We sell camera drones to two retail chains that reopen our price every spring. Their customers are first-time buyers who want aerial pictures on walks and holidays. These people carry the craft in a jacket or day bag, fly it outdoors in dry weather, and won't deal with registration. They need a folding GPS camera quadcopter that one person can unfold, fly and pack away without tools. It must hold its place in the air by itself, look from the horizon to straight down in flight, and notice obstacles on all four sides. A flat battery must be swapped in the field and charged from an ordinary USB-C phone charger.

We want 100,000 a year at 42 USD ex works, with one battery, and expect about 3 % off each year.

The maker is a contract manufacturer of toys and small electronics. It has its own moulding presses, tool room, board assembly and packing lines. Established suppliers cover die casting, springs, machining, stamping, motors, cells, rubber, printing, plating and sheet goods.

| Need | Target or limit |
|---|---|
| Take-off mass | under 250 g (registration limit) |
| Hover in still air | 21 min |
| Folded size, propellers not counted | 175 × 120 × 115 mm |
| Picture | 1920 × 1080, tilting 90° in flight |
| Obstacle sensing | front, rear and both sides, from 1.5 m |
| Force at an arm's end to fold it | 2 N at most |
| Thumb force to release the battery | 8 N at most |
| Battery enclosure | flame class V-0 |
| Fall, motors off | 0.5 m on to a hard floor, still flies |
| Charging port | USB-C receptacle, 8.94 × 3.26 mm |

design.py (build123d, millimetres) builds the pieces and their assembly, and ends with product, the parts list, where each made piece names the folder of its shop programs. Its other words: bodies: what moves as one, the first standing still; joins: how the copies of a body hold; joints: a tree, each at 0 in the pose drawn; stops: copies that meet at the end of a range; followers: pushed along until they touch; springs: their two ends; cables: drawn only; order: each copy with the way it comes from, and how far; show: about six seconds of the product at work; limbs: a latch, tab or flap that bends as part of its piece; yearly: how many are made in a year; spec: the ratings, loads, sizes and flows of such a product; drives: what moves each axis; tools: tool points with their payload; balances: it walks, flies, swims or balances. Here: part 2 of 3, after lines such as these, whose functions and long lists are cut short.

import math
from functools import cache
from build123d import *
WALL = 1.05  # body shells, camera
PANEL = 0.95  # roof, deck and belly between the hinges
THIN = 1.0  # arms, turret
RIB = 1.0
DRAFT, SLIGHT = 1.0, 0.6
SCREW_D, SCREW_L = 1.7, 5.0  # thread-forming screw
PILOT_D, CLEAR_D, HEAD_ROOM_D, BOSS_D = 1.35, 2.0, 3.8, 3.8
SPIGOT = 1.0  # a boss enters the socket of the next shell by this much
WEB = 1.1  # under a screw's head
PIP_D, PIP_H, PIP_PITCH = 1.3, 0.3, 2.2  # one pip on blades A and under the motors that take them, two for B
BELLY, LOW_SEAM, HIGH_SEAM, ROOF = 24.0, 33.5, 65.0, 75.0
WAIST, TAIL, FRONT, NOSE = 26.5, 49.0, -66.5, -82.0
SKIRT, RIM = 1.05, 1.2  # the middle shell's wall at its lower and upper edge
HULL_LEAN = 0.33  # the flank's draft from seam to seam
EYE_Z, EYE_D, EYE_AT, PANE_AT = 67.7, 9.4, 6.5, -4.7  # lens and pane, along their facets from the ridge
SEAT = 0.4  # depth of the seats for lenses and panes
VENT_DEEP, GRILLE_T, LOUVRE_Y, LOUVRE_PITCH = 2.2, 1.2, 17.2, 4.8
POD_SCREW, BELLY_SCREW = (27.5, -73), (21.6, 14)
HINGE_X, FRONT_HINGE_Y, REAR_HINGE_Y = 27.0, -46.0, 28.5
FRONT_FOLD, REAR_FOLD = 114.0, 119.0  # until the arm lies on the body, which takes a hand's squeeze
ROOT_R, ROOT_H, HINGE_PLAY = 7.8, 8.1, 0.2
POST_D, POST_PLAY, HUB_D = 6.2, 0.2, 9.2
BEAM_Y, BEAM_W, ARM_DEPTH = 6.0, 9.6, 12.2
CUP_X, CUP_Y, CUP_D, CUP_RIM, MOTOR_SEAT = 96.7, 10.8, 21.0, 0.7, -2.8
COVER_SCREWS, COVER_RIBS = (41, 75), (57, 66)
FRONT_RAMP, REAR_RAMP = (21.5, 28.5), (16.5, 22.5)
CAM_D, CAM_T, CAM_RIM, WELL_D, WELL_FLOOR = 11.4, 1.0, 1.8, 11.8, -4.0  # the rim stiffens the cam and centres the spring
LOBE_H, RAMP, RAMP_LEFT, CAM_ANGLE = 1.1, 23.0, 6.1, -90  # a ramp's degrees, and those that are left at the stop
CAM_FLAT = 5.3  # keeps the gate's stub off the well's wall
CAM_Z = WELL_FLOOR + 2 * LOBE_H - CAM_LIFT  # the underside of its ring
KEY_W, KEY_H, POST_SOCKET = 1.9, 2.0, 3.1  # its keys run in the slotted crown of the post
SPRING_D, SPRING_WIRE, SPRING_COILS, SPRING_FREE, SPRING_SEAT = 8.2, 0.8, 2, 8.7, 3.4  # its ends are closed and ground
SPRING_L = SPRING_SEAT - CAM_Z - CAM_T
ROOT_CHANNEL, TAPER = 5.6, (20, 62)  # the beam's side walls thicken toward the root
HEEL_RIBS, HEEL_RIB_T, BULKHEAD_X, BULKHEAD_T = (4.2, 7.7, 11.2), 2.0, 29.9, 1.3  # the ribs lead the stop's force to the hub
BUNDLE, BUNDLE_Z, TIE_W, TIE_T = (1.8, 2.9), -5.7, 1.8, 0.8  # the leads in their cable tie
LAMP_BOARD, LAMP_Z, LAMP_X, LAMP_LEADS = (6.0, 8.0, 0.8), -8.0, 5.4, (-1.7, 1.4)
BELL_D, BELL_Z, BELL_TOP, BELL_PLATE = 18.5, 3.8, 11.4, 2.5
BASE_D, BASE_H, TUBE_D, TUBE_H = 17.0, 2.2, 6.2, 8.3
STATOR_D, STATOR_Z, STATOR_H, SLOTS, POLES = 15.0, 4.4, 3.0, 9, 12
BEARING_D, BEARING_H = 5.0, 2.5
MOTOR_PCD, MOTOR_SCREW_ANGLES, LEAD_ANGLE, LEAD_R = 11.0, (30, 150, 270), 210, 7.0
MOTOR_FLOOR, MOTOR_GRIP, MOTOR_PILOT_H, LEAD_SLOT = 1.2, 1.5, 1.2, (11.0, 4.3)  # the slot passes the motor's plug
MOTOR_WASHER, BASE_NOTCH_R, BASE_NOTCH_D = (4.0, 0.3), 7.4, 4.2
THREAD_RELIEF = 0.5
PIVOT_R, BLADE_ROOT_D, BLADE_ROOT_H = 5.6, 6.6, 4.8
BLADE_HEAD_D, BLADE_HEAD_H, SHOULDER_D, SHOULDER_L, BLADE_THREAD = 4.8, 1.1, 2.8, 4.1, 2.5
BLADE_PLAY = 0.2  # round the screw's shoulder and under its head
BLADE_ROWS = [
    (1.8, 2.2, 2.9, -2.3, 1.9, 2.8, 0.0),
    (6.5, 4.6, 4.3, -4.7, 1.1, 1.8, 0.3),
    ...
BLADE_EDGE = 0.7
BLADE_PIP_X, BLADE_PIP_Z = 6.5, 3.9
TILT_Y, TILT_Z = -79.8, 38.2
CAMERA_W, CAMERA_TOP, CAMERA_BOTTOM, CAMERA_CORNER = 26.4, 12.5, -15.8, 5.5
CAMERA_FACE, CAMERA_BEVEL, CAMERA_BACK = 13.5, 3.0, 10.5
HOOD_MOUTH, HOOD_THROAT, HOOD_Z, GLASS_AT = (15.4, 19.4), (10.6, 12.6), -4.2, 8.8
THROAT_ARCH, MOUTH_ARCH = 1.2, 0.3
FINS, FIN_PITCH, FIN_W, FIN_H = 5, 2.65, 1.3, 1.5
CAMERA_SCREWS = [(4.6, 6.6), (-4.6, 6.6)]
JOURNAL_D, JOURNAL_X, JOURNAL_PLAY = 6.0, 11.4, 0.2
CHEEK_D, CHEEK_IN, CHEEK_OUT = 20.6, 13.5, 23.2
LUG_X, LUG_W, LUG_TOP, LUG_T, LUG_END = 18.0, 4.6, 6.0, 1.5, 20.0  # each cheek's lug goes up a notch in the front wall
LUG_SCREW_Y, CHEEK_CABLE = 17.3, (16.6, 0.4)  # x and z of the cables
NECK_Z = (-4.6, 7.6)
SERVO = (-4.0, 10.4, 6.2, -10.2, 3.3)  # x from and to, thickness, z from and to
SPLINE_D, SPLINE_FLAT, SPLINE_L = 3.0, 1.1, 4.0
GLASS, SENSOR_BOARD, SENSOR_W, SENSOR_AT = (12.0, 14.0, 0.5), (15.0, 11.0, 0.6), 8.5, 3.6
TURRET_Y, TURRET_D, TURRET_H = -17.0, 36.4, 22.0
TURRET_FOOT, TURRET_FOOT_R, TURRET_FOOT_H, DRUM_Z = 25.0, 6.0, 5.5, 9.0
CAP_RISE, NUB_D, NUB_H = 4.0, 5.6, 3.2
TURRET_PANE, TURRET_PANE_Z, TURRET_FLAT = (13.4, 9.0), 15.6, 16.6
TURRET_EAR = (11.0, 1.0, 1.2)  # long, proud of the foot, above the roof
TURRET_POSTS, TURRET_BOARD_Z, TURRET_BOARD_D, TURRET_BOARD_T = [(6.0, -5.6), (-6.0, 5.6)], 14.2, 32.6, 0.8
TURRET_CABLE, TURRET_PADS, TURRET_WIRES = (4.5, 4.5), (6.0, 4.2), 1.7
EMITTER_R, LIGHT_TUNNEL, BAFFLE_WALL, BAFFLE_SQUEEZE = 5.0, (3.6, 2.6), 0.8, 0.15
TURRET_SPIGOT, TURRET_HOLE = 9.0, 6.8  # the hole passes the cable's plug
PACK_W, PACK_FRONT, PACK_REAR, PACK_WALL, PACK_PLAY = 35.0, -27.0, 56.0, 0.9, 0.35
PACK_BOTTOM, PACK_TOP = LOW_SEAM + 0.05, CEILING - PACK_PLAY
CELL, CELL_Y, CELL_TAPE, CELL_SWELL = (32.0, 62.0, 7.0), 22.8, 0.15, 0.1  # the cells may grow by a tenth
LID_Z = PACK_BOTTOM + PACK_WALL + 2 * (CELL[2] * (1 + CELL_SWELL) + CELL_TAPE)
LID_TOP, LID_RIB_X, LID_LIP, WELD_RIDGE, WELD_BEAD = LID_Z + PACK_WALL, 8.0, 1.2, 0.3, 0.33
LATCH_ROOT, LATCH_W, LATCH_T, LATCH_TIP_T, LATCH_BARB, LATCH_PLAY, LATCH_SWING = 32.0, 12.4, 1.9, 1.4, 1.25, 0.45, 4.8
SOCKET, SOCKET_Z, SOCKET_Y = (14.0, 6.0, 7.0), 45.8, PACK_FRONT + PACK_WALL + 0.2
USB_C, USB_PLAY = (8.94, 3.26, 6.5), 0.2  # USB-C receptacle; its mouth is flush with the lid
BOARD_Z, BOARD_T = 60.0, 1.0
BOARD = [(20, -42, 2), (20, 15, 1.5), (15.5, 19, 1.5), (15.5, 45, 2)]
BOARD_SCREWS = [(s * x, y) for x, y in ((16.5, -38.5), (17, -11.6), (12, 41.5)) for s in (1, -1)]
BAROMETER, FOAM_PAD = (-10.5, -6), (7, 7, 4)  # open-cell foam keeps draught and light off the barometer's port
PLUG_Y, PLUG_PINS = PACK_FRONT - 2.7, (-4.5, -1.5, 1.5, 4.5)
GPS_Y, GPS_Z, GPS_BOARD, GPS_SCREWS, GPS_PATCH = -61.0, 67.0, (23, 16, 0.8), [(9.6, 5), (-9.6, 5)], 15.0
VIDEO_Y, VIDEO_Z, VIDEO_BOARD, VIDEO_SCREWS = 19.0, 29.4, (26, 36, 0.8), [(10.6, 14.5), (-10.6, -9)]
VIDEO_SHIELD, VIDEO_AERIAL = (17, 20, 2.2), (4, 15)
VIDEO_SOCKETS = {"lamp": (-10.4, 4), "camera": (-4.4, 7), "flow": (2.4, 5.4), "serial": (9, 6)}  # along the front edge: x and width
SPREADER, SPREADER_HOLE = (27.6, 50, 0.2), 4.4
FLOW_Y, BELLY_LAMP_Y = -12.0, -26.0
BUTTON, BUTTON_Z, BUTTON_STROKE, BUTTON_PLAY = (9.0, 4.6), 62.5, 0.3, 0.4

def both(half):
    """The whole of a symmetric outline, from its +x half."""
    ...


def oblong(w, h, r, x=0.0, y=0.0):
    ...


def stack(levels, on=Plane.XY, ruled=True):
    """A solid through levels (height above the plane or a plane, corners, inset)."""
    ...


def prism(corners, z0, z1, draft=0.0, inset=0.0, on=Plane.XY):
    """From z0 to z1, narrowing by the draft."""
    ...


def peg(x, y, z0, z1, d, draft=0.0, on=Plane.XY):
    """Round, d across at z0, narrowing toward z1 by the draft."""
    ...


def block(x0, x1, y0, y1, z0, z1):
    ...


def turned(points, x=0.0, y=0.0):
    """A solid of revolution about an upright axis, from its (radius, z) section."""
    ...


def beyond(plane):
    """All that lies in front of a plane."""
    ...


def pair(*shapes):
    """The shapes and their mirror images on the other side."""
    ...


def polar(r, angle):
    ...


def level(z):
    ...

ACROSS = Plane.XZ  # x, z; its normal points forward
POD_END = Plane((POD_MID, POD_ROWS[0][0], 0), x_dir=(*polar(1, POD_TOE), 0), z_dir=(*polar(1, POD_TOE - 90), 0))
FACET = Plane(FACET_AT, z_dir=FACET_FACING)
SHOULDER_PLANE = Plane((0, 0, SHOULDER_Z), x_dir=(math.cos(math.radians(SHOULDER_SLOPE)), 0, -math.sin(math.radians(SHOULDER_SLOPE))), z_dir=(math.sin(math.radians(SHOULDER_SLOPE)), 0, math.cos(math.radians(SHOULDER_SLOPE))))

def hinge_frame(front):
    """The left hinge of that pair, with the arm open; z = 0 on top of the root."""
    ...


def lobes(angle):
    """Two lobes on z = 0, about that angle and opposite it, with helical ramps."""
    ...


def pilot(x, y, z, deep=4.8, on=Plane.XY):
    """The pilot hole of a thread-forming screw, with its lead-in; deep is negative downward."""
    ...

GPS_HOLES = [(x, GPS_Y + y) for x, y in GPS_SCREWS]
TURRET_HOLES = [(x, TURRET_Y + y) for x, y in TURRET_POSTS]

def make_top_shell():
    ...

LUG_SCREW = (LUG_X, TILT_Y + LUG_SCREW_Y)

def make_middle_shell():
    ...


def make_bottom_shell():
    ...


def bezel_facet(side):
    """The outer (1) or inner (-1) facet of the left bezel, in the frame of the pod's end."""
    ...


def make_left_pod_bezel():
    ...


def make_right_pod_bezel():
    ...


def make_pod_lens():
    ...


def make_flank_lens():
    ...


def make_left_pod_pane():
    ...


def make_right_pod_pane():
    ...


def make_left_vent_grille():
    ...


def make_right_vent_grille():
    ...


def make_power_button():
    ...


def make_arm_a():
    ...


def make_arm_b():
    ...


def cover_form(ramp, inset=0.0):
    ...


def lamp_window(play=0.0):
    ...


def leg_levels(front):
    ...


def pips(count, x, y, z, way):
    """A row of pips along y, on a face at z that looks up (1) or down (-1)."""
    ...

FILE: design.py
def arm_cover(front, marks):
    """The cover of arm A, with a leg in front and a stub at the rear."""
    ramp = FRONT_RAMP if front else REAR_RAMP
    sole, root, tip = leg_levels(front)
    inside, tongue = BEAM_W - 2 * THIN - 0.3, ROOT_CHANNEL - 0.3
    with BuildPart() as cover:
        add(cover_form(ramp))
        split(bisect_by=level(-ROOT_H), keep=Keep.BOTTOM)
        add(stack([(sole, tip, 0.8), (sole + 0.9, tip, 0), (-ARM_DEPTH + 0.2, root, 0)]))
        add(cover_form(ramp, THIN), mode=Mode.SUBTRACT)
        add(stack([(sole + 2, tip, THIN), (-ARM_DEPTH + THIN + 0.1, root, THIN)]), mode=Mode.SUBTRACT)
        add(pips(marks, CUP_X + 6.5, CUP_Y, -ARM_DEPTH, -1))
        # the tongue that closes the beam behind the ramp, screw bosses, locating ribs and the lamp's ledges
        add(block(HEEL_RIBS[-1] + 1.6, ramp[0] + 1.6, BEAM_Y - tongue / 2, BEAM_Y + tongue / 2, -ROOT_H, -ROOT_H + RIB))
        add([peg(x, BEAM_Y, -ROOT_H, -ARM_DEPTH + 0.5, POST_D - 0.6, -DRAFT) for x in COVER_SCREWS])
        for x in COVER_RIBS:
            add([prism(oblong(RIB, BEAM_W - 1.7, 0, x, BEAM_Y), -ROOT_H, -ARM_DEPTH + 0.8, -DRAFT), prism(oblong(RIB, inside, 0, x, BEAM_Y), -ROOT_H, -ROOT_H + 0.8)])
        add([prism(oblong(LAMP_BOARD[0] - 1.5, RIB, 0.3, CUP_X + LAMP_X, CUP_Y + s * 3.9), -ARM_DEPTH + 0.5, LAMP_Z - LAMP_BOARD[2], DRAFT) for s in (1, -1)])
        add([s for x in COVER_SCREWS for s in (peg(x, BEAM_Y, -ROOT_H - WEB, -ARM_DEPTH - 1, HEAD_ROOM_D - 0.2, -DRAFT), peg(x, BEAM_Y, -ROOT_H - 2, -ROOT_H + 1, CLEAR_D))], mode=Mode.SUBTRACT)
        add(lamp_window().cut(peg(CUP_X, CUP_Y, -20, 0, CUP_D - 2 * THIN - 1.6)), mode=Mode.SUBTRACT)
    return cover.part


@cache
def make_front_cover_a():
    return arm_cover(True, 2)


@cache
def make_front_cover_b():
    return mirror(arm_cover(True, 1), Plane.XZ)


@cache
def make_rear_cover_a():
    return arm_cover(False, 2)


@cache
def make_rear_cover_b():
    return mirror(arm_cover(False, 1), Plane.XZ)


@cache
def make_lamp_lens():
    r, bottom = CUP_D / 2, -ARM_DEPTH + THIN
    with BuildPart() as part:
        add(turned([(r - 1.15, bottom), (r - 0.1, bottom), (r, -ROOT_H), (r - 1.25, -ROOT_H)]) & lamp_window(0.1).translate((-CUP_X, -CUP_Y)))
    return part.part


@cache
def make_belly_lens():
    with BuildPart() as part:
        add(turned([(0, -PANEL), (2.5, -PANEL), (2.55, 0), (3.3, 0), (3.25, THIN), (1.6, THIN), (1.4, 0.1), (0, 0.1)]))
    return part.part


@cache
def make_cable_tie():
    wide, high = BUNDLE
    with BuildPart() as tie:
        add(prism(oblong(wide, high, 0.8), 0, TIE_W, inset=-TIE_T, on=Plane.YZ))
        add(prism(oblong(3.4, 2.4, 0.4, 0, high / 2 + 1.25), 0, TIE_W + 1.4, on=Plane.YZ))
        add(prism(oblong(wide, high, 0.8), -1, 4, on=Plane.YZ), mode=Mode.SUBTRACT)
    return tie.part


@cache
def make_detent_cam():
    """z = 0 under its ring; it goes in either way round, and on any of the four posts."""
    bore = POST_D + 0.1
    with BuildPart() as cam:
        add(peg(0, 0, 0, CAM_RIM, CAM_D, DRAFT))
        add(peg(0, 0, CAM_T, CAM_RIM + 1, SPRING_D + 0.3, -10), mode=Mode.SUBTRACT)
        add([lobe.mirror(Plane.XY) & peg(0, 0, 0.3, -LOBE_H - 1, CAM_D - 0.1, DRAFT) for lobe in lobes(0)])
        add([peg(0, 0, -LOBE_H - 1, CAM_T + 1, bore), block(-CAM_D, CAM_D, CAM_FLAT, CAM_D, -1, CAM_RIM + 1)], mode=Mode.SUBTRACT)
        add(pair(prism(oblong(1.1, KEY_W, 0.2, bore / 2 - 0.45), 0, KEY_H)))
    return cam.part


@cache
def make_detent_spring():
    with BuildPart() as spring:
        with BuildSketch():
            Circle(SPRING_D / 2)
            Circle(SPRING_D / 2 - SPRING_WIRE, mode=Mode.SUBTRACT)
        extrude(amount=SPRING_L)
    return spring.part


# ================================================================ propellers
def blade_section(row, ahead):
    """Upper and lower skin through three points each; ahead is 1 if the leading edge lies toward +y."""
    x, nose_y, nose_z, tail_y, tail_z, thick, camber = row
    edge = max(BLADE_EDGE, thick - 1.2) / 2
    skin = lambda up: [(x, ahead * nose_y, nose_z + up * edge), (x, ahead * (nose_y + tail_y) / 2, (nose_z + tail_z) / 2 + camber + up * thick / 2), (x, ahead * tail_y, tail_z + up * edge)]
    return skin(1), skin(-1), skin(0)


def blade(ahead, marks):
    sections = []
    for row in BLADE_ROWS:
        upper, lower, _ = blade_section(row, ahead)
        sections.append(Wire([Edge.make_spline(upper), Edge.make_line(upper[2], lower[2]), Edge.make_spline(lower[::-1]), Edge.make_line(lower[0], upper[0])]))
    r, web = BLADE_ROOT_D / 2, SHOULDER_L - BLADE_PLAY
    with BuildPart() as part:
        add(Solid.make_loft(sections))
        add(turned([(0, 0), (r - 0.05, 0), (r, BLADE_ROOT_H / 2), (r - 0.05, BLADE_ROOT_H), (0, BLADE_ROOT_H)]))
        add([pip for k in range(marks) for pip in pips(1, BLADE_PIP_X + k * PIP_PITCH, 0, BLADE_PIP_Z + 0.15 * k, 1)])
        add([peg(0, 0, -1, web + 1, SHOULDER_D + BLADE_PLAY), peg(0, 0, web, BLADE_ROOT_H + 1, BLADE_HEAD_D + BLADE_PLAY, -2)], mode=Mode.SUBTRACT)
    return part.part


@cache
def make_blade_a():
    """Turns clockwise, seen from above."""
    return blade(-1, 1)


@cache
def make_blade_b():
    return blade(1, 2)


CROSS = [p for k in range(4) for p in (tuple(Vector(x, y).rotate(Axis.Z, 90 * k))[:2] for x, y in ((1.3, -0.3), (1.3, 0.3), (0.45, 0.45)))]
CROSS_DEEP = 0.7  # ends within the head


@cache
def make_blade_screw():
    """M2 shoulder screw; z = 0 at the shoulder."""
    r, top = BLADE_HEAD_D / 2, SHOULDER_L + BLADE_HEAD_H
    with BuildPart() as screw:
        add(turned([(0, -BLADE_THREAD), (1, -BLADE_THREAD), (1, 0), (SHOULDER_D / 2, 0), (SHOULDER_D / 2, SHOULDER_L), (r, SHOULDER_L), (r, top - 0.35), (r - 0.4, top), (0, top)]))
        with BuildSketch(level(top)):
            Polygon(*CROSS, align=None)
        extrude(amount=-CROSS_DEEP, mode=Mode.SUBTRACT)
    return screw.part


# ================================================================ motor: a bought outrunner; bell, shaft and clip are one piece
@cache
def make_motor_base():
    with BuildPart() as base:
        add(turned([(BEARING_D / 2, 0), (BASE_D / 2, 0), (BASE_D / 2, BASE_H), (TUBE_D / 2, BASE_H), (TUBE_D / 2, TUBE_H), (BEARING_D / 2, TUBE_H), (BEARING_D / 2, TUBE_H - BEARING_H), (2.1, TUBE_H - BEARING_H), (2.1, BEARING_H + 0.3), (BEARING_D / 2, BEARING_H + 0.3)]))
        add([peg(*polar(MOTOR_PCD / 2, a), -1, BASE_H + 1, 1.6) for a in MOTOR_SCREW_ANGLES], mode=Mode.SUBTRACT)
        add([peg(*polar(BASE_NOTCH_R, a), -1, BASE_H + 1, BASE_NOTCH_D) for a in (LEAD_ANGLE, LEAD_ANGLE + 120, LEAD_ANGLE - 120)], mode=Mode.SUBTRACT)
    return base.part


@cache
def make_motor_stator():
    with BuildPart() as stator:
        with BuildSketch(level(STATOR_Z)):
            Circle(STATOR_D / 2)
            Circle(STATOR_D / 2 - 0.6, mode=Mode.SUBTRACT)
            with PolarLocations(STATOR_D / 2, SLOTS, 180 / SLOTS):
                Rectangle(2, 1.1, mode=Mode.SUBTRACT)
            with PolarLocations(5.2, SLOTS):
                Rectangle(3.8, 1.2)
            Circle(TUBE_D / 2 + 0.9)
            Circle(TUBE_D / 2, mode=Mode.SUBTRACT)
        extrude(amount=STATOR_H)
    return stator.part


@cache
def make_motor_winding():
    middle = STATOR_Z + STATOR_H / 2
    with BuildPart() as winding:
        for k in range(SLOTS):
            tooth = Plane.YZ.rotated((0, 0, 360 / SLOTS * k))
            add(prism(oblong(2.9, STATOR_H + 2, 1.2, 0, middle), 4.2, 6.6, on=tooth).cut(prism(oblong(1.2, STATOR_H, 0, 0, middle), 4, 7, on=tooth)))
        add(turned([(4.3, STATOR_Z - 1.2), (5.0, STATOR_Z - 1.2), (5.0, STATOR_Z - 0.6), (4.3, STATOR_Z - 0.6)]))
    return winding.part


@cache
def make_motor_bearing():
    with BuildPart() as bearing:
        r, h = BEARING_D / 2, BEARING_H
        add(turned([(1, 0), (1.4, 0), (1.4, 0.2), (2.1, 0.2), (2.1, 0), (r, 0), (r, h), (2.1, h), (2.1, h - 0.2), (1.4, h - 0.2), (1.4, h), (1, h)]))
    return bearing.part


@cache
def make_motor_bell():
    r, under = BELL_D / 2, BELL_TOP - BELL_PLATE
    with BuildPart() as bell:
        shaft = [(0, -1), (0.97, -1), (0.97, -0.25), (1.7, -0.25), (1.7, 0.25), (0.97, 0.25), (0.97, TUBE_H + 0.05), (1.4, TUBE_H + 0.05), (1.4, under)]
        add(turned([*shaft, (r - 0.6, under), (r - 0.6, BELL_Z), (r, BELL_Z), (r, BELL_TOP - 0.3), (r - 0.3, BELL_TOP), (0.7, BELL_TOP), (0, BELL_TOP - 0.6)]))
        for angle in (45, 135, 225, 315):
            window = [(*polar(2.6, angle + 8 * math.copysign(1, math.sin(math.radians(2 * angle)))), 0.7), *((*polar(8.3, angle + side * 23 + 8 * math.copysign(1, math.sin(math.radians(2 * angle)))), 1.1) for side in (-1, 1))]
            add(prism(window, under - 0.1, BELL_TOP + 1), mode=Mode.SUBTRACT)
        add([peg(s * PIVOT_R, 0, z, BELL_TOP + 1, d) for s in (1, -1) for z, d in ((under - 0.1, 2), (BELL_TOP - THREAD_RELIEF, 2.15))], mode=Mode.SUBTRACT)
    return bell.part


@cache
def make_motor_magnets():
    with BuildPart() as magnets:
        with BuildSketch(level(STATOR_Z - 0.3)):
            Circle(BELL_D / 2 - 0.6)
            Circle(STATOR_D / 2 + 0.25, mode=Mode.SUBTRACT)
            with PolarLocations(STATOR_D / 2 + 0.3, POLES):
                Rectangle(1.2, 0.7, mode=Mode.SUBTRACT)
        extrude(amount=STATOR_H + 0.6)
    return magnets.part


# ================================================================ camera
def camera_section():
    x, c = CAMERA_W / 2, CAMERA_CORNER
    return both([(x - c, CAMERA_BOTTOM, 1.5), (x, CAMERA_BOTTOM + c, 1.5), (x, CAMERA_TOP - c, 1.5), (x - c, CAMERA_TOP, 1.5)])


def camera_front_form(inset=0.0):
    section, start = camera_section(), CAMERA_FACE - CAMERA_BEVEL
    face = both([(7.3, -15.1, 1), (9, -13.4, 1), (9, 5.6, 1), (7.3, 7.2, 1)])
    if inset:
        return stack([(0, section, inset), (start - 0.4 * inset, section, 0.2 + inset), (CAMERA_FACE - inset, face, 0.9 * inset)], ACROSS)
    return stack([(0, section, 0), (start, section, 0.2), (CAMERA_FACE, face, 0)], ACROSS)


def camera_back_form(inset=0.0):
    section = camera_section()
    end = both([(6, -10, 1.5), (10.8, -6, 1.5), (10.8, 6.5, 1.5), (6.5, 11, 1.5)])
    return stack([(0, section, inset), (-3.4 + 0.4 * inset, section, 0.1 + inset), (-CAMERA_BACK + inset, end, 0.8 * inset)], ACROSS)


def arched(wide, high, r, arch):
    """A window on the lens's axis, whose top and bottom are arched."""
    x, z = wide / 2, high / 2
    return [(-x, HOOD_Z - z + arch, r), (0, HOOD_Z - z, 15), (x, HOOD_Z - z + arch, r), (x, HOOD_Z + z - arch, r), (0, HOOD_Z + z, 15), (-x, HOOD_Z + z - arch, r)]


def hood(grow=0.0):
    """The funnel in front of the glass; grown, it is the funnel's wall."""
    return stack([(GLASS_AT, arched(*HOOD_THROAT, 1.2, THROAT_ARCH), -grow), (CAMERA_FACE + 0.01 - 0.6 * grow, arched(*HOOD_MOUTH, 0.6, MOUTH_ARCH), -0.7 * grow)], ACROSS)


def fins(end, top_at_end):
    return [stack([(0, oblong(FIN_W, FIN_H + 0.8, 0, x, CAMERA_TOP + FIN_H / 2 - 0.4), 0), (end, oblong(FIN_W - 0.2, top_at_end + 0.8, 0, x, CAMERA_TOP + top_at_end / 2 - 0.4), 0)], ACROSS) for x in ((k - (FINS - 1) / 2) * FIN_PITCH for k in range(FINS))]


def journal_holes():
    return peg(0, 0, -CAMERA_W, CAMERA_W, JOURNAL_D + JOURNAL_PLAY, on=Plane.YZ)


def servo_room():
    """In the back housing's cradle, with a lead-in."""
    x0, x1, thick, z0, z1 = SERVO
    section = oblong(x1 - x0 + 0.15, z1 - z0 + 0.15, 0, (x0 + x1) / 2, (z0 + z1) / 2)
    return stack([(-thick / 2 - 0.05, section, 0), (-0.7, section, -0.03), (0.1, section, -0.5)], ACROSS)


def sensor_pocket():
    """Sets the camera module's centre and roll, with a lead-in."""
    section, seat = oblong(*SENSOR_BOARD[:2], 0, 0, HOOD_Z), SENSOR_AT + SENSOR_BOARD[2]
    return stack([(seat, section, -0.05), (SENSOR_AT, section, -0.06), (SENSOR_AT - 0.5, section, -0.4)], ACROSS)


@cache
def make_camera_front():
    with BuildPart() as housing:
        add([camera_front_form(), *fins(9.4, FIN_H - 0.2)])
        add(camera_front_form(WALL), mode=Mode.SUBTRACT)
        add(hood(WALL + 0.25))
        # the glass's frame, the camera module's seats and the screw bosses
        add(prism(oblong(GLASS[0] + 2.7, GLASS[1] + 2.7, 1, 0, HOOD_Z), GLASS_AT + 2, GLASS_AT - 1, DRAFT, on=ACROSS))
        seat, fence = GLASS[0] / 2 + 0.9, SENSOR_AT - 0.35
        add(pair(prism(oblong(RIB + 0.2, SENSOR_BOARD[1] + 2.2, 0.3, seat, HOOD_Z), fence, GLASS_AT + 2.7, -SLIGHT, on=ACROSS)))
        add(pair(prism(oblong(2.1, RIB + 0.2, 0.3, seat + 0.7, HOOD_Z), fence, CAMERA_FACE - 0.7, -SLIGHT, on=ACROSS).cut(hood(THIN / 2))))
        add(sensor_pocket(), mode=Mode.SUBTRACT)
        add([peg(x, z, 0, CAMERA_FACE, BOSS_D - 0.2, -SLIGHT, ACROSS) & camera_front_form(THIN / 2) for x, z in CAMERA_SCREWS])
        add([peg(x, z, 0, -SPIGOT, BOSS_D - 0.2, SLIGHT, ACROSS) for x, z in CAMERA_SCREWS])
        add([hood(), prism(oblong(GLASS[0] + 0.3, GLASS[1] + 0.3, 0, 0, HOOD_Z), GLASS_AT, GLASS_AT - 2, on=ACROSS), journal_holes()], mode=Mode.SUBTRACT)
        add([s for x, z in CAMERA_SCREWS for s in pilot(x, z, -SPIGOT, 8, ACROSS)], mode=Mode.SUBTRACT)
    return housing.part


@cache
def make_camera_back():
    z0, z1 = SERVO[3:]
    with BuildPart() as housing:
        add([camera_back_form(), *(f.cut(camera_back_form(THIN / 2)) for f in fins(-6, FIN_H - 0.3))])
        add(camera_back_form(WALL), mode=Mode.SUBTRACT)
        # the servo's cradle and the screw tubes
        cradle = [prism(oblong(RIB, z1 - z0 + 3, 0.3, x, (z0 + z1) / 2), 0, -CAMERA_BACK, -SLIGHT, on=ACROSS) for x in (0, CAMERA_SCREWS[0][0])]
        tubes = [peg(x, z, 0, -CAMERA_BACK, POST_D - 0.2, -SLIGHT, ACROSS) for x, z in CAMERA_SCREWS]
        add([s & camera_back_form(THIN / 2) for s in (*cradle, *tubes)])
        add([servo_room(), journal_holes()], mode=Mode.SUBTRACT)
        add([s for x, z in CAMERA_SCREWS for s in (peg(x, z, -SPIGOT - WEB, -CAMERA_BACK - 1, HEAD_ROOM_D - 0.2, -SLIGHT, ACROSS), peg(x, z, 0, -3, CLEAR_D, on=ACROSS), peg(x, z, -SPIGOT, 1, BOSS_D, -DRAFT, ACROSS))], mode=Mode.SUBTRACT)
    return housing.part


@cache
def make_camera_glass():
    with BuildPart() as glass:
        add(prism(oblong(*GLASS[:2], 0, 0, HOOD_Z), GLASS_AT, GLASS_AT - GLASS[2], on=ACROSS))
    return glass.part


@cache
def make_camera_module():
    with BuildPart() as module:
        add(prism(oblong(*SENSOR_BOARD[:2], 0.3, 0, HOOD_Z), SENSOR_AT, SENSOR_AT + SENSOR_BOARD[2], on=ACROSS))
        add(prism(oblong(SENSOR_W, SENSOR_W, 0.4, 0, HOOD_Z), SENSOR_AT, SENSOR_AT + 2.8, on=ACROSS))
        add(peg(0, HOOD_Z, SENSOR_AT, GLASS_AT - 0.8, 7.6, on=ACROSS))
        add(peg(0, HOOD_Z, GLASS_AT - 0.8, GLASS_AT - 1.6, 5.6, 55, ACROSS), mode=Mode.SUBTRACT)
    return module.part


@cache
def make_servo_case():
    x0, x1, thick, z0, z1 = SERVO
    with BuildPart() as case:
        add(prism(oblong(thick, z1 - z0, 0.8, 0, (z0 + z1) / 2), x0, x1, on=Plane.YZ))
        add(peg(0, 0, x1 - 3, x1, SPLINE_D + 0.1, on=Plane.YZ), mode=Mode.SUBTRACT)
    return case.part


def spline(x0, x1, play=0.0):
    return peg(0, 0, x0, x1, SPLINE_D + 2 * play, on=Plane.YZ).cut(block(SERVO[1] + 0.5, 30, -3, 3, SPLINE_FLAT + play, 3))


@cache
def make_servo_output():
    with BuildPart() as output:
        add(spline(SERVO[1] - 2.95, SERVO[1] + SPLINE_L))
    return output.part


def cheek_form(inset=0.0):
    r, out = CHEEK_D / 2 - inset, CHEEK_OUT - inset
    return turned([(0, CHEEK_IN - inset), (r, CHEEK_IN - inset), (r - 0.15, out - 1.8 + 0.5 * inset), (r - 1.6 + 0.5 * inset, out), (0, out)]).moved(Plane.YZ.location)


def neck_end(z):
    """The front wall, in the frame of the tilt axis."""
    return FRONT + HULL_LEAN * (HIGH_SEAM - TILT_Z - z) / (HIGH_SEAM - LOW_SEAM) - TILT_Y


def neck(inset):
    low, high = NECK_Z[0] + inset, NECK_Z[1] - inset
    return [(5, low, 0), (neck_end(low) - inset, low, 0), (neck_end(high) - inset, high, 0), (3, high, 0)]


def neck_room(inset=THIN):
    return stack([(CHEEK_IN - 1, neck(0), inset), (CHEEK_OUT - 2.1 - inset, neck(0.1), inset + 0.08)], Plane.YZ)


def cable_notch():
    return stack([(CHEEK_CABLE[0] + 1.4, oblong(4, 3, 0, 13, CHEEK_CABLE[1]), 0), (CHEEK_IN - 1, oblong(4, 3.6, 0, 13, CHEEK_CABLE[1]), 0)], Plane.YZ)


def lug_section():
    wall, under = neck_end(LUG_TOP), LUG_TOP - LUG_T
    return [(wall - 0.6, under - 1.6, 0), (wall + 0.7, under - 1.6, 0), (wall + 1.8, under, 0), (LUG_END, under, 0.4), (LUG_END, LUG_TOP, 0.4), (wall - 0.6, LUG_TOP, 0)]


def cheek(driven):
    """The left cheek, in the frame of the tilt axis."""
    with BuildPart() as part:
        add(cheek_form())
        # the hollow neck that bears on the front wall, and the forked lug that is screwed up behind it
        add(stack([(CHEEK_IN, neck(0), 0), (CHEEK_OUT - 1.9, neck(0.1), 0)], Plane.YZ))
        add([cheek_form(THIN), neck_room()], mode=Mode.SUBTRACT)
        add(prism(lug_section(), LUG_X - LUG_W / 2, LUG_X + LUG_W / 2, SLIGHT, on=Plane.YZ))
        add(prism([(LUG_X - 1, LUG_SCREW_Y - 0.92, 0.85), (LUG_X + 3, LUG_SCREW_Y - 0.98, 0), (LUG_X + 3, LUG_SCREW_Y + 0.98, 0), (LUG_X - 1, LUG_SCREW_Y + 0.92, 0.85)], 0, LUG_TOP + 1), mode=Mode.SUBTRACT)
        add(peg(0, 0, JOURNAL_X, CHEEK_OUT - 0.5, JOURNAL_D, -SLIGHT, Plane.YZ))
        if driven:
            add([spline(JOURNAL_X - 0.4, CHEEK_OUT - THIN - 2, -0.02), peg(0, 0, JOURNAL_X - 0.1, JOURNAL_X + 0.4, SPLINE_D + 0.8, 45, Plane.YZ)], mode=Mode.SUBTRACT)
        else:
            add([cable_notch(), peg(0, 0, CHEEK_OUT - THIN, JOURNAL_X - 1, JOURNAL_D - 2 * THIN - 0.2, -SLIGHT, Plane.YZ)], mode=Mode.SUBTRACT)
            add(stack([(CHEEK_OUT - THIN, oblong(4, 2.6, 0, 2.5), 0), (JOURNAL_X - 1, oblong(4, 2.8, 0, 2.5), 0)], Plane.YZ), mode=Mode.SUBTRACT)
    return part.part


@cache
def make_left_camera_cheek():
    return cheek(True)


@cache
def make_right_camera_cheek():
    return mirror(cheek(False), Plane.YZ)


# ================================================================ turret
def turret_form(inset=0.0):
    square = oblong(TURRET_FOOT, TURRET_FOOT, TURRET_FOOT_R)
    r = TURRET_D / 2 - inset
    drum = turned([(0, TURRET_FOOT_H + inset), (11.5 - 0.4 * inset, TURRET_FOOT_H + inset), (r - 0.9 + 0.3 * inset, DRUM_Z + 0.8 * inset), (r - 0.25, DRUM_Z + 1.6 + 0.3 * inset), (r, TURRET_H), (0, TURRET_H)])
    flat = Plane((0, inset - TURRET_FLAT, TURRET_PANE_Z), x_dir=(1, 0, 0), z_dir=(0, -1, 0))
    recess = beyond(Plane(flat.origin, z_dir=(0, -1, -0.015))) if inset else prism(oblong(TURRET_PANE[0] + 0.2, TURRET_PANE[1] + 0.2, 0.6), 0, 4, -3, on=flat)
    return [prism(square, inset, DRUM_Z + 0.5, -1.5, inset), drum.cut(recess)]


def turret_eye():
    return prism(oblong(*LIGHT_TUNNEL, 0.5, 0, TURRET_BOARD_Z + TURRET_BOARD_T + LIGHT_TUNNEL[1] / 2), TURRET_FLAT + 1, TURRET_FLAT - THIN - 0.2, on=ACROSS)


@cache
def make_turret_drum():
    with BuildPart() as drum:
        add(turret_form())
        long, proud, low = TURRET_EAR
        add(prism(oblong(TURRET_FOOT + 2 * proud, long, 0.8), low, DRUM_Z, -1.5))
        add(turret_form(THIN), mode=Mode.SUBTRACT)
        # posts for the board and the screws, and the spigot in the roof
        add([peg(x, y, TURRET_BOARD_Z, 0.5, BOSS_D - 0.2, -SLIGHT) for x, y in TURRET_POSTS])
        add(peg(*TURRET_CABLE, 0.5, -WALL, TURRET_SPIGOT, DRAFT))
        add([peg(*TURRET_CABLE, -2, 2, TURRET_HOLE), prism(oblong(11, 11, 3, -4.2, -4.2), -1, 2)], mode=Mode.SUBTRACT)
        add([h for x, y in TURRET_POSTS for h in (*pilot(x, y, 0, 6.4), *pilot(x, y, TURRET_BOARD_Z, -6.4))], mode=Mode.SUBTRACT)
        add(turret_eye(), mode=Mode.SUBTRACT)
    return drum.part


@cache
def make_turret_cap():
    r = TURRET_D / 2
    inner, top = r - THIN, CAP_RISE + NUB_H
    with BuildPart() as cap:
        with BuildSketch(Plane.XZ):
            with BuildLine():
                ThreePointArc((r, 0), (r - 0.55, 1.8), (r - 2.2, 3))
                Spline((r - 2.2, 3), (9, CAP_RISE - 0.3), (NUB_D / 2, CAP_RISE))
                Spline((NUB_D / 2, CAP_RISE), (2.5, CAP_RISE + 1.1), (1.7, CAP_RISE + 1.8))
                Spline((1.7, CAP_RISE + 1.8), (1.25, top - 0.5), (0.4, top))
                Polyline((0.4, top), (0, top), (0, CAP_RISE + 1.2), (0.9, CAP_RISE + 1.2), (1.6, CAP_RISE - THIN - 0.1), (9, CAP_RISE - 0.4 - THIN), (inner - 1.3, 1.85), (inner - 1.15, -1.3), (inner - 0.1, -1.3), (inner - 0.05, 0), (r, 0))
            make_face()
        revolve(axis=Axis.Z)
        add(block(-7.5, 7.5, -r, -r / 2, -2, 0), mode=Mode.SUBTRACT)  # the gap in the spigot clocks the cap
    return cap.part


@cache
def make_turret_pane():
    with BuildPart() as pane:
        add(prism(oblong(*TURRET_PANE, 0.6), 0, THIN, 3))
        add(turned([(2.2, THIN - 0.2), (3.2, THIN - 0.2), (3, THIN + 0.25), (2.4, THIN + 0.25)]))
        add(Solid.make_sphere(8).translate((0, 0, THIN + 0.25 - 8)) & peg(0, 0, THIN / 2, THIN + 1, 4.2))
    return pane.part


def light_tunnels(grow=0.0):
    """Front, left, rear and right; z = 0 on the turret's board."""
    wide, high = LIGHT_TUNNEL
    front = prism(oblong(wide, TURRET_D / 2 - EMITTER_R + 2, 0, 0, -(TURRET_D / 2 + EMITTER_R - 2) / 2), high + grow, 0, -DRAFT, -grow)
    return [front.rotate(Axis.Z, 90 * k) for k in range(4)]


@cache
def make_turret_baffle():
    """Its four mouths press on the drum's wall, and their sills hook over the board's edge."""
    wide, high = LIGHT_TUNNEL
    arm = prism(oblong(wide + 2 * BAFFLE_WALL, TURRET_D + 2, 0), high + BAFFLE_WALL, -TURRET_BOARD_T, -DRAFT)
    room = turret_form(THIN - BAFFLE_SQUEEZE)[1].translate((0, 0, -TURRET_BOARD_Z - TURRET_BOARD_T))
    with BuildPart() as baffle:
        add([arm, arm.rotate(Axis.Z, 90)])
        add(room, mode=Mode.INTERSECT)
        add(turret_disc().translate((0, 0, -TURRET_BOARD_T)), mode=Mode.SUBTRACT)
        add([*light_tunnels(), prism(oblong(wide + 0.4, wide + 0.4, 0.5), 0, high, DRAFT)], mode=Mode.SUBTRACT)
    return baffle.part


# ================================================================ battery
PACK = oblong(PACK_W, PACK_REAR - PACK_FRONT, 1.5, 0, (PACK_FRONT + PACK_REAR) / 2)
CHARGER_Y = SOCKET_Y + SOCKET[1] + BOARD_T  # the rear face of the protection board, which carries the socket on its front
USB_Y = CHARGER_Y + USB_C[1] / 2
LID_RISE = (PACK_REAR - LATCH_ROOT) * math.tan(math.radians(SLIGHT))

def blade_window():
    """The socket's face closes it from inside."""
    return prism(oblong(SOCKET[0] - 2, SOCKET[2] - 1.8, 0.5, 0, SOCKET_Z), -PACK_FRONT + 1, -PACK_FRONT - 1.4, on=ACROSS)


@cache
def make_battery_case():
    floor, rib = PACK_BOTTOM + PACK_WALL - 0.3, PACK_WALL
    bulkhead = CELL_Y - CELL[1] / 2 - 0.4 - rib / 2
    with BuildPart() as case:
        add(prism(PACK, LID_Z, PACK_BOTTOM, SLIGHT))
        add(prism(PACK, LID_Z, PACK_BOTTOM + PACK_WALL, SLIGHT, PACK_WALL), mode=Mode.SUBTRACT)
        add(blade_window(), mode=Mode.SUBTRACT)
        # the bulkhead between the cells and the USB-C receptacle, and its strut, which takes the plug's push off the board
        add(prism(oblong(USB_C[0] + 3, rib, 0.3, 0, bulkhead), LID_Z - 1.5, floor, -SLIGHT))
        add(prism(oblong(rib, bulkhead - CHARGER_Y - 0.15, 0, 0, (bulkhead + CHARGER_Y + 0.15) / 2), LID_TOP - USB_C[2] - 0.2, floor, -SLIGHT))
        # slots for the board
        add(pair(*(prism(oblong(2.4, rib, 0, PACK_W / 2 - 1.8, CHARGER_Y - BOARD_T / 2 + s * 1.15), SOCKET_Z + 1, floor, -SLIGHT) for s in (1, -1))))
    return case.part


def weld_ridge():
    """The energy director under the lid, which the ultrasonic weld melts into the case's rim."""
    side = PACK_WALL / 2 - WELD_RIDGE * 0.8
    return stack([(LID_Z + 0.1, PACK, side - 0.07), (LID_Z - WELD_RIDGE, PACK, PACK_WALL / 2 - 0.03)]).cut(stack([(LID_Z + 0.1, PACK, PACK_WALL - side + 0.07), (LID_Z - WELD_RIDGE, PACK, PACK_WALL / 2 + 0.03)]))


def weld_bead():
    """What the ridge leaves inside the rim."""
    return prism(PACK, LID_Z + 0.1, LID_Z - WELD_RIDGE, inset=PACK_WALL).cut(prism(PACK, LID_Z + 1, LID_Z - 1, inset=PACK_WALL + WELD_BEAD))


def battery_lid(weld):
    """It shuts the cells in; the latch stands on top of it, and bottoms on it."""
    catch, root, front = TAIL - RIM - 0.15 - LATCH_PLAY, LATCH_ROOT - LATCH_T, PACK_FRONT + 1.5
    side = [(PACK_FRONT - 1, LID_Z - 1, 0), (PACK_REAR + 1, LID_Z - 1, 0), (PACK_REAR + 1, LID_TOP - 0.01, 0), (LATCH_ROOT, LID_TOP + LID_RISE, 0), (root - 2, LID_TOP, 0), (PACK_FRONT - 1, LID_TOP, 0)]
    with BuildPart() as lid:
        add(prism(PACK, LID_Z, LID_TOP + 1, DRAFT) & prism(side, -PACK_W, PACK_W, on=Plane.YZ))
        # lips at both ends locate it in the case, clear of the cells and the socket
        lip = prism(PACK, LID_Z + 0.2, LID_Z - LID_LIP, 3, PACK_WALL + 0.05).cut(prism(PACK, LID_Z + 1, LID_Z - 2, inset=PACK_WALL + 0.1 + RIB))
        add(lip.cut(block(-20, 20, SOCKET_Y + 3.5, CELL_Y + CELL[1] / 2 + 0.1, 0, 60), block(-SOCKET[0] / 2 - 0.5, SOCKET[0] / 2 + 0.5, PACK_FRONT, 0, 0, 60)).solids())
        # two ribs run under the deck, key the pack and carry the latch's root
        nose = Plane((0, front + 5, PACK_TOP), z_dir=(0, -0.6, 1))
        add(pair(prism(oblong(RIB, LATCH_ROOT - front, 0.3, LID_RIB_X, (LATCH_ROOT + front) / 2), LID_TOP - 0.2, PACK_TOP, SLIGHT).cut(beyond(nose))))
        add(prism(oblong(2 * LID_RIB_X, LATCH_T, 0, 0, LATCH_ROOT - LATCH_T / 2), LID_TOP - 0.2, PACK_TOP, SLIGHT))
        tongue = [(root + 0.5, PACK_TOP - LATCH_T - 0.6, 0), (LATCH_ROOT, PACK_TOP - LATCH_T - 0.6, 0), (LATCH_ROOT + 0.8, PACK_TOP - LATCH_T, 1), (PACK_REAR, PACK_TOP - LATCH_TIP_T, 0), (PACK_REAR, PACK_TOP, 0), (root + 0.5, PACK_TOP, 0)]
        add(prism(tongue, -LATCH_W / 2, LATCH_W / 2, on=Plane.YZ))
        barb = [(catch - 4, PACK_TOP - 0.1, 0), (catch, PACK_TOP - 0.1, 0), (catch, PACK_TOP + LATCH_BARB, 0), (catch - 0.6, PACK_TOP + LATCH_BARB, 0)]
        add(prism(barb, -LATCH_W / 2 + 0.5, LATCH_W / 2 - 0.5, on=Plane.YZ))
        add([prism(oblong(LATCH_W - 1, RIB + 0.15, 0.3, 0, PACK_REAR - 1 - 2.3 * k), PACK_TOP - 0.1, PACK_TOP + 1.2, 3) for k in range(3)])
        add(prism(oblong(*USB_C[:2], 1.55, 0, USB_Y), LID_Z - 1, LID_TOP + 1, inset=-USB_PLAY), mode=Mode.SUBTRACT)
        add(weld)
    return lid.part


@cache
def make_battery_lid():
    return battery_lid(weld_bead())


@cache
def make_cell():
    with BuildPart() as cell:
        add(prism(oblong(CELL[0], CELL[2], 1.5, 0, CELL[2] / 2), -CELL[1] / 2, CELL[1] / 2, on=ACROSS))
    return cell.part


def blades_of_plug(side=0.0, play=0.0):
    return [block(x - 0.4 - side, x + 0.4 + side, PLUG_Y, SOCKET_Y + 4.8 + play, SOCKET_Z - 2 - play, SOCKET_Z + 2 + play) for x in PLUG_PINS]


@cache
def make_battery_socket():
    with BuildPart() as socket:
        add(prism(oblong(SOCKET[0], SOCKET[2], 0.3, 0, SOCKET_Z), -SOCKET_Y, -SOCKET_Y - SOCKET[1], on=ACROSS))
        add(blades_of_plug(0.02, 0.5), mode=Mode.SUBTRACT)
    return socket.part


@cache
def make_battery_plug():
    with BuildPart() as plug:
        add([block(-7.5, 7.5, PLUG_Y - 2.3, PLUG_Y + 2.3, SOCKET_Z - 3.5, BOARD_Z), *blades_of_plug()])
    return plug.part


@cache
def make_charger_board():
    front, usb_foot = CHARGER_Y - BOARD_T, LID_TOP - USB_C[2]
    with BuildPart() as board:
        add(block(-CELL[0] / 2, CELL[0] / 2, front, CHARGER_Y, PACK_BOTTOM + PACK_WALL, LID_Z - 0.3))
        add([prism(oblong(*USB_C[:2], 1.55, 0, USB_Y), usb_foot, LID_TOP), block(-3.5, 3.5, CHARGER_Y - 0.1, CHARGER_Y + 0.3, usb_foot, LID_Z - 0.3)])  # USB-C receptacle
        add(prism(oblong(8.34, 2.56, 1.2, 0, USB_Y), usb_foot + 0.3, LID_TOP).cut(block(-3.35, 3.35, USB_Y - 0.35, USB_Y + 0.35, 0, LID_TOP - 1.4)), mode=Mode.SUBTRACT)
        add([block(x - 2, x + 2, front - h, front, z - 2, z + 2) for x, z, h in ((-11, 38, 2), (-11, 45, 0.9), (11, 38, 0.9), (11, 45, 0.9))])
    return board.part


# ================================================================ boards and modules
def board(corners, thickness, holes, d=CLEAR_D):
    with BuildPart() as part:
        add(prism(corners, 0, thickness))
        if holes:
            add([peg(x, y, -1, thickness + 1, d) for x, y in holes], mode=Mode.SUBTRACT)
    return part.part


@cache
def make_main_board():
    return board(both(BOARD), BOARD_T, BOARD_SCREWS)


FOAM_OUTLINE = oblong(*FOAM_PAD[:2], 1)


@cache
def make_barometer_foam():
    """Lies over the barometer; it is glued to the board at its rim, clear of the port."""
    with BuildPart() as foam:
        add(prism(FOAM_OUTLINE, 0, FOAM_PAD[2]))
    return foam.part


def turret_disc():
    return peg(0, 0, 0, TURRET_BOARD_T, TURRET_BOARD_D).cut(beyond(ACROSS.offset(TURRET_FLAT - THIN - 0.7))).solid()


@cache
def make_turret_board():
    with BuildPart() as part:
        add(turret_disc())
        add([peg(x, y, -1, BOARD_T + 1, CLEAR_D) for x, y in TURRET_POSTS], mode=Mode.SUBTRACT)
    return part.part


@cache
def make_lamp_board():
    return board(oblong(*LAMP_BOARD[:2], 0), LAMP_BOARD[2], [])


@cache
def make_gps_module():
    w, h, t = GPS_BOARD
    with BuildPart() as module:
        add(board(oblong(w, h, 1.5), t, GPS_SCREWS))
        add([prism(oblong(GPS_PATCH, GPS_PATCH, 1.5), t, t + 4), prism(oblong(13, 10, 0.5, 0, -2), 0, -1.8), block(-4, 4, h / 2 - 4, h / 2, -2.9, 0)])  # ceramic patch, shield, socket
    return module.part


@cache
def make_video_board():
    w, h, t = VIDEO_BOARD
    with BuildPart() as module:
        add(board(oblong(w, h, 1.5), t, VIDEO_SCREWS))
        add([prism(oblong(*VIDEO_SHIELD[:2], 0.5), 0, -VIDEO_SHIELD[2]), peg(*VIDEO_AERIAL, t, t + 1.6, 2.4)])  # shield, U.FL socket
        # a keyed socket for each lead, with the plug in it
        add([b for x, wide in VIDEO_SOCKETS.values() for b in (block(x - wide / 2, x + wide / 2, 1 - h / 2, 4.5 - h / 2, t, t + 2), block(x - wide / 2 + 0.6, x + wide / 2 - 0.6, -h / 2, 2 - h / 2, t + 0.3, t + 1.7))])
    return module.part


SPREADER_OUTLINE = oblong(*SPREADER[:2], 3, 0, 1)


@cache
def make_heat_spreader():
    """Lies on the video module's shield, over the belly's air slots; the module's bosses pass through it."""
    return board(SPREADER_OUTLINE, SPREADER[2], VIDEO_SCREWS, SPREADER_HOLE)


@cache
def make_flow_camera():
    with BuildPart() as module:
        add([prism(oblong(8, 8, 0.3), 0, 3.6), peg(0, 0, 0, -PANEL + 0.1, 5)])
    return module.part


@cache
def make_socket(w, d, h):
    """A board socket with the lead's keyed plug in it."""
    with BuildPart() as socket:
        add([prism(oblong(w, d, 0), 0, h - 1.2), prism(oblong(w - 1.2, d - 1, 0), 0, h), block(-0.6, 0.6, 0, d / 2, 0, h - 0.4)])
    return socket.part


@cache
def make_switch():
    with BuildPart() as switch:
        add(block(-2.3, 2.3, -1.5, 1.5, 0, 2.4).cut(block(-1.05, 1.05, 0.5, 2, 0.75, 2.05)))
    return switch.part


@cache
def make_switch_plunger():
    with BuildPart() as plunger:
        add(block(-1, 1, 0.5 + BUTTON_STROKE, 3.3, 0.8, 2.0))
    return plunger.part


@cache
def make_screw():
    with BuildPart() as screw:
        r = SCREW_D / 2
        add(turned([(0, -SCREW_L), (0.15, -SCREW_L), (r, -SCREW_L + 1.36), (r, 0), (1.6, 0), (1.6, 0.8), (1.1, 1.4), (0, 1.4)]))
    return screw.part


@cache
def make_motor_screw():
    """M1.6 x 4 with its captive washer; z = 0 under the washer."""
    r, t = MOTOR_WASHER[0] / 2, MOTOR_WASHER[1]
    with BuildPart() as screw:
        add(turned([(0, t - 4), (0.6, t - 4), (0.8, t - 3.8), (0.8, 0), (r, 0), (r, t), (1.6, t), (1.6, t + 0.6), (1, t + 1.3), (0, t + 1.3)]))
    return screw.part


# ================================================================ places
FLIP = Rot(180, 0, 0)
# name, front or rear, side, the rotor's angle
CORNERS = [("front left", True, 1, 52.5), ("front right", True, -1, 126), ("rear left", False, 1, 136), ("rear right", False, -1, 42.5)]


def arm_frame(front, side):
    frame = hinge_frame(front)
    x, y, z = frame.position
    return frame if side > 0 else Pos(-x, y, z) * Rot(0, 0, 180 - frame.orientation.Z)


ARMS = [arm_frame(front, side) for _, front, side, _ in CORNERS]
HANDS = [-side if front else side for _, front, side, _ in CORNERS]  # 1: arm A and blades B, -1: arm B and blades A


def on_arm(k, x, y, z):
    return ARMS[k] * Pos(x, HANDS[k] * y, z)


MOTORS = [on_arm(k, CUP_X, CUP_Y, MOTOR_SEAT) * Rot(0, 0, (HANDS[k] - 1) / 2 * (2 * LEAD_ANGLE)) for k in range(4)]
ROTORS = [Pos(m.position) * Rot(0, 0, c[3]) for m, c in zip(MOTORS, CORNERS)]
PIVOTS = [[r * Rot(0, 0, a) * Pos(PIVOT_R, 0, BELL_TOP) for a in (0, 180)] for r in ROTORS]
CAMERA = Pos(0, TILT_Y, TILT_Z)
TURRET = Pos(0, TURRET_Y, ROOF)


def other_side(place):
    """Where the mirror image of a piece goes."""
    plane = Plane(place)
    flip = lambda v: Vector(-v.X, v.Y, v.Z)
    return Plane(flip(plane.origin), x_dir=-flip(plane.x_dir), z_dir=flip(plane.z_dir)).location


BEZEL = POD_END.location
EYE = BEZEL * bezel_facet(1).location * Pos(EYE_AT, 0, -SEAT)
PANE_PLACE = BEZEL * bezel_facet(-1).location * Pos(PANE_AT, 0, -SEAT)
FLANK = FACET.location * Pos(0, 0, -SEAT)
GRILLE = SHOULDER_PLANE.location * Pos(0, 0, -VENT_DEEP)

BUTTON_Y = TAIL - RIM - RIB - BUTTON_PLAY
SWITCH = Pos(0, BUTTON_Y - 3.3, BOARD_Z + BOARD_T)
BOARD_TOP = BOARD_Z + BOARD_T
# sockets on the main board, with their plugs: size (along the pins, across, high) and places (x, y, turn)
SOCKETS = {
    "Motor plug": ((10, 3.8, 8.0), [(16.4, -22, 90), (-16.4, -22, -90), (12.6, 25, 90), (-12.6, 25, -90)]),
    "Lamp plug": ((4, 2.9, 5.4), [(10.2, -39, 0), (-10.2, -39, 0), (12.6, 35, 90), (-12.6, 35, -90)]),
    "GPS plug": ((8, 2.9, 5.4), [(0, -39, 0)]),
    "Servo plug": ((5, 2.9, 5.4), [(-8.6, -33.8, 0)]),
    "Video plug": ((7, 2.9, 5.4), [(9.1, -33.8, 0)]),  # its fifth way is empty, and keeps the turret's 3.3 V lead off the 5 V
    "Turret plug": ((6, 2.9, 5.4), [(0, -17.4, 0)]),
}
RADIO_AERIAL = (-16.3, -5)  # U.FL socket


def sockets(name):
    size, places = SOCKETS[name]
    return [Pos(x, y, BOARD_TOP) * Rot(0, 0, turn) * make_socket(*size) for x, y, turn in places]


def either(x, y, z):
    return [Pos(s * x, y, z) for s in (1, -1)]


UP, FORWARD = FLIP, Rot(-90, 0, 0)  # the way a screw is driven
TIE_X = BULKHEAD_X + BULKHEAD_T / 2 + 0.06  # behind the bulkhead, which takes a pull on the leads
CAMS = [arm * Pos(0, 0, CAM_Z) * Rot(0, 0, hand * CAM_ANGLE) for arm, hand in zip(ARMS, HANDS)]
LAMPS = [*(on_arm(k, CUP_X + LAMP_X, CUP_Y, LAMP_Z) * FLIP for k in range(4)), Pos(0, BELLY_LAMP_Y, BELLY + PANEL + 2.4 + LAMP_BOARD[2]) * FLIP]
SCREWS = {
    "Cover screw": [on_arm(k, x, BEAM_Y, -ROOT_H - WEB) * UP for k in range(4) for x in COVER_SCREWS],
    "Hinge screw": [p * UP for y, seam in ((FRONT_HINGE_Y, LOW_SEAM), (REAR_HINGE_Y, HIGH_SEAM)) for p in either(HINGE_X, y, seam - POST_SOCKET - WEB)],
    "Shell screw": [p * UP for at, seam in ((BELLY_SCREW, LOW_SEAM), (POD_SCREW, HIGH_SEAM)) for p in either(*at, seam - SPIGOT - WEB)],
    "Board screw": [Pos(x, y, BOARD_TOP) for x, y in BOARD_SCREWS],
    "Video screw": [Pos(x, VIDEO_Y + y, VIDEO_Z + VIDEO_BOARD[2]) for x, y in VIDEO_SCREWS],
    "GPS screw": [Pos(x, y, GPS_Z) * UP for x, y in GPS_HOLES],
    "Turret screw": [*(Pos(x, y, ROOF + TURRET_BOARD_Z + TURRET_BOARD_T) for x, y in TURRET_HOLES), *(Pos(x, y, ROOF - PANEL) * UP for x, y in TURRET_HOLES)],
    "Camera screw": [CAMERA * Pos(x, SPIGOT + WEB, z) * FORWARD for x, z in CAMERA_SCREWS],
    "Cheek screw": [p * UP for p in either(*LUG_SCREW, TILT_Z + LUG_TOP - LUG_T)],
}

if __name__ == "__main__":
    assembly = Compound(children=[
        Location() * make_bottom_shell(),  # Bottom shell-1
        Location() * make_middle_shell(),  # Middle shell-1
        Location() * make_top_shell(),  # Top shell-1
        BEZEL * make_left_pod_bezel(),  # Left pod bezel-1
        other_side(BEZEL) * make_right_pod_bezel(),  # Right pod bezel-1
        *[p * make_pod_lens() for p in (EYE, other_side(EYE))],  # Pod lens
        PANE_PLACE * make_left_pod_pane(),  # Left pod pane-1
        other_side(PANE_PLACE) * make_right_pod_pane(),  # Right pod pane-1
        *[p * make_flank_lens() for p in (FLANK, other_side(FLANK))],  # Flank lens
        GRILLE * make_left_vent_grille(),  # Left vent grille-1
        other_side(GRILLE) * make_right_vent_grille(),  # Right vent grille-1
        Pos(0, BUTTON_Y, BUTTON_Z) * FORWARD * make_power_button(),  # Power button-1
        *[ARMS[k] * make_arm_a() for k in (1, 2)],  # Arm A
        *[ARMS[k] * make_arm_b() for k in (0, 3)],  # Arm B
        ARMS[0] * make_front_cover_b(),  # Front left arm cover-1
        ARMS[1] * make_front_cover_a(),  # Front right arm cover-1
        ARMS[2] * make_rear_cover_a(),  # Rear left arm cover-1
        ARMS[3] * make_rear_cover_b(),  # Rear right arm cover-1
        *[p * make_detent_cam() for p in CAMS],  # Detent cam
        *[p * Pos(0, 0, CAM_T) * make_detent_spring() for p in CAMS],  # Detent spring
        *[on_arm(k, TIE_X, BEAM_Y, BUNDLE_Z) * make_cable_tie() for k in range(4)],  # Cable tie
        *[p * make_lamp_board() for p in LAMPS],  # Lamp board
        *[on_arm(k, CUP_X, CUP_Y, 0) * make_lamp_lens() for k in range(4)],  # Lamp lens
        Pos(0, BELLY_LAMP_Y, BELLY + PANEL) * make_belly_lens(),  # Belly lens-1
        *[p * make_motor_base() for p in MOTORS],  # Motor base
        *[p * make_motor_stator() for p in MOTORS],  # Motor stator
        *[p * make_motor_winding() for p in MOTORS],  # Motor winding
        *[p * Pos(0, 0, z) * make_motor_bearing() for p in MOTORS for z in (0.3, TUBE_H - BEARING_H)],  # Motor bearing
        *[p * make_motor_bell() for p in ROTORS],  # Motor bell
        *[p * make_motor_magnets() for p in ROTORS],  # Motor magnets
        *[p * Pos(*polar(MOTOR_PCD / 2, a), -MOTOR_GRIP) * UP * make_motor_screw() for p in MOTORS for a in MOTOR_SCREW_ANGLES],  # Motor screw
        *[p * make_blade_a() for k in (0, 3) for p in PIVOTS[k]],  # Blade A
        *[p * make_blade_b() for k in (1, 2) for p in PIVOTS[k]],  # Blade B
        *[p * make_blade_screw() for two in PIVOTS for p in two],  # Blade screw
        CAMERA * make_camera_front(),  # Camera front housing-1
        CAMERA * make_camera_back(),  # Camera back housing-1
        CAMERA * make_camera_glass(),  # Camera glass-1
        CAMERA * make_camera_module(),  # Camera module-1
        CAMERA * make_servo_case(),  # Tilt servo-1
        CAMERA * make_servo_output(),  # Tilt servo output-1
        CAMERA * make_left_camera_cheek(),  # Left camera cheek-1
        CAMERA * make_right_camera_cheek(),  # Right camera cheek-1
        TURRET * make_turret_drum(),  # Turret drum-1
        TURRET * Pos(0, 0, TURRET_H) * make_turret_cap(),  # Turret cap-1
        TURRET * Pos(0, -TURRET_FLAT, TURRET_PANE_Z) * Rot(90, 0, 0) * make_turret_pane(),  # Turret window-1
        TURRET * Pos(0, 0, TURRET_BOARD_Z) * make_turret_board(),  # Turret board-1
        TURRET * Pos(0, 0, TURRET_BOARD_Z + TURRET_BOARD_T) * make_turret_baffle(),  # Turret baffle-1
        Location() * make_battery_case(),  # Battery case-1
        Location() * make_battery_lid(),  # Battery lid-1
        *[Pos(0, CELL_Y, PACK_BOTTOM + PACK_WALL + k * CELL[2]) * make_cell() for k in range(2)],  # Battery cell
        Location() * make_charger_board(),  # Charger board-1
        Location() * make_battery_socket(),  # Battery socket-1
        Location() * make_battery_plug(),  # Battery plug-1
        Pos(0, 0, BOARD_Z) * make_main_board(),  # Main board-1
        Pos(*BAROMETER, BOARD_TOP) * make_barometer_foam(),  # Barometer foam-1
        *sockets("Motor plug"),  # Motor plug
        *sockets("Lamp plug"),  # Lamp plug
        *sockets("GPS plug"),  # GPS plug
        *sockets("Servo plug"),  # Servo plug
        *sockets("Video plug"),  # Video plug
        *sockets("Turret plug"),  # Turret plug
        SWITCH * make_switch(),  # Power switch-1
        SWITCH * make_switch_plunger(),  # Power switch plunger-1
        Pos(0, GPS_Y, GPS_Z) * make_gps_module(),  # GPS module-1
        Pos(0, VIDEO_Y, VIDEO_Z) * make_video_board(),  # Video module-1
        Pos(0, VIDEO_Y, VIDEO_Z - VIDEO_SHIELD[2] - SPREADER[2]) * make_heat_spreader(),  # Heat spreader-1
        Pos(0, FLOW_Y, BELLY + PANEL) * make_flow_camera(),  # Flow camera-1
        *[p * make_screw() for p in SCREWS["Cover screw"]],  # Cover screw
        *[p * make_screw() for p in SCREWS["Hinge screw"]],  # Hinge screw
        *[p * make_screw() for p in SCREWS["Shell screw"]],  # Shell screw
        *[p * make_screw() for p in SCREWS["Board screw"]],  # Board screw
        *[p * make_screw() for p in SCREWS["Video screw"]],  # Video screw
        *[p * make_screw() for p in SCREWS["GPS screw"]],  # GPS screw
        *[p * make_screw() for p in SCREWS["Turret screw"]],  # Turret screw
        *[p * make_screw() for p in SCREWS["Camera screw"]],  # Camera screw
        *[p * make_screw() for p in SCREWS["Cheek screw"]],  # Cheek screw
    ])


# ================================================================ the product
def at(place):
    return [round(v, 3) for v in place.position]


def copies(name, *numbers):
    return [f"{name}-{n}" for n in numbers]


def share(name, k, each):
    """The copies of a piece that belong to corner k."""
    return copies(name, *range(each * k + 1, each * k + each + 1))


NAMES = [corner[0] for corner in CORNERS]
ARM_COPIES = ["Arm B-1", "Arm A-1", "Arm A-2", "Arm B-2"]
COVER_COPIES = [f"{name.capitalize()} arm cover-1" for name in NAMES]
BLADE_COPIES = [copies("Blade A", 1, 2), copies("Blade B", 1, 2), copies("Blade B", 3, 4), copies("Blade A", 3, 4)]
POCKETS = ["Bottom shell-1", "Bottom shell-1", "Middle shell-1", "Middle shell-1"]
FOLDS = [FRONT_FOLD, FRONT_FOLD, REAR_FOLD, REAR_FOLD]
STATORS = [[*(f"Motor {part}-{k + 1}" for part in ("base", "stator", "winding")), *share("Motor bearing", k, 2)] for k in range(4)]
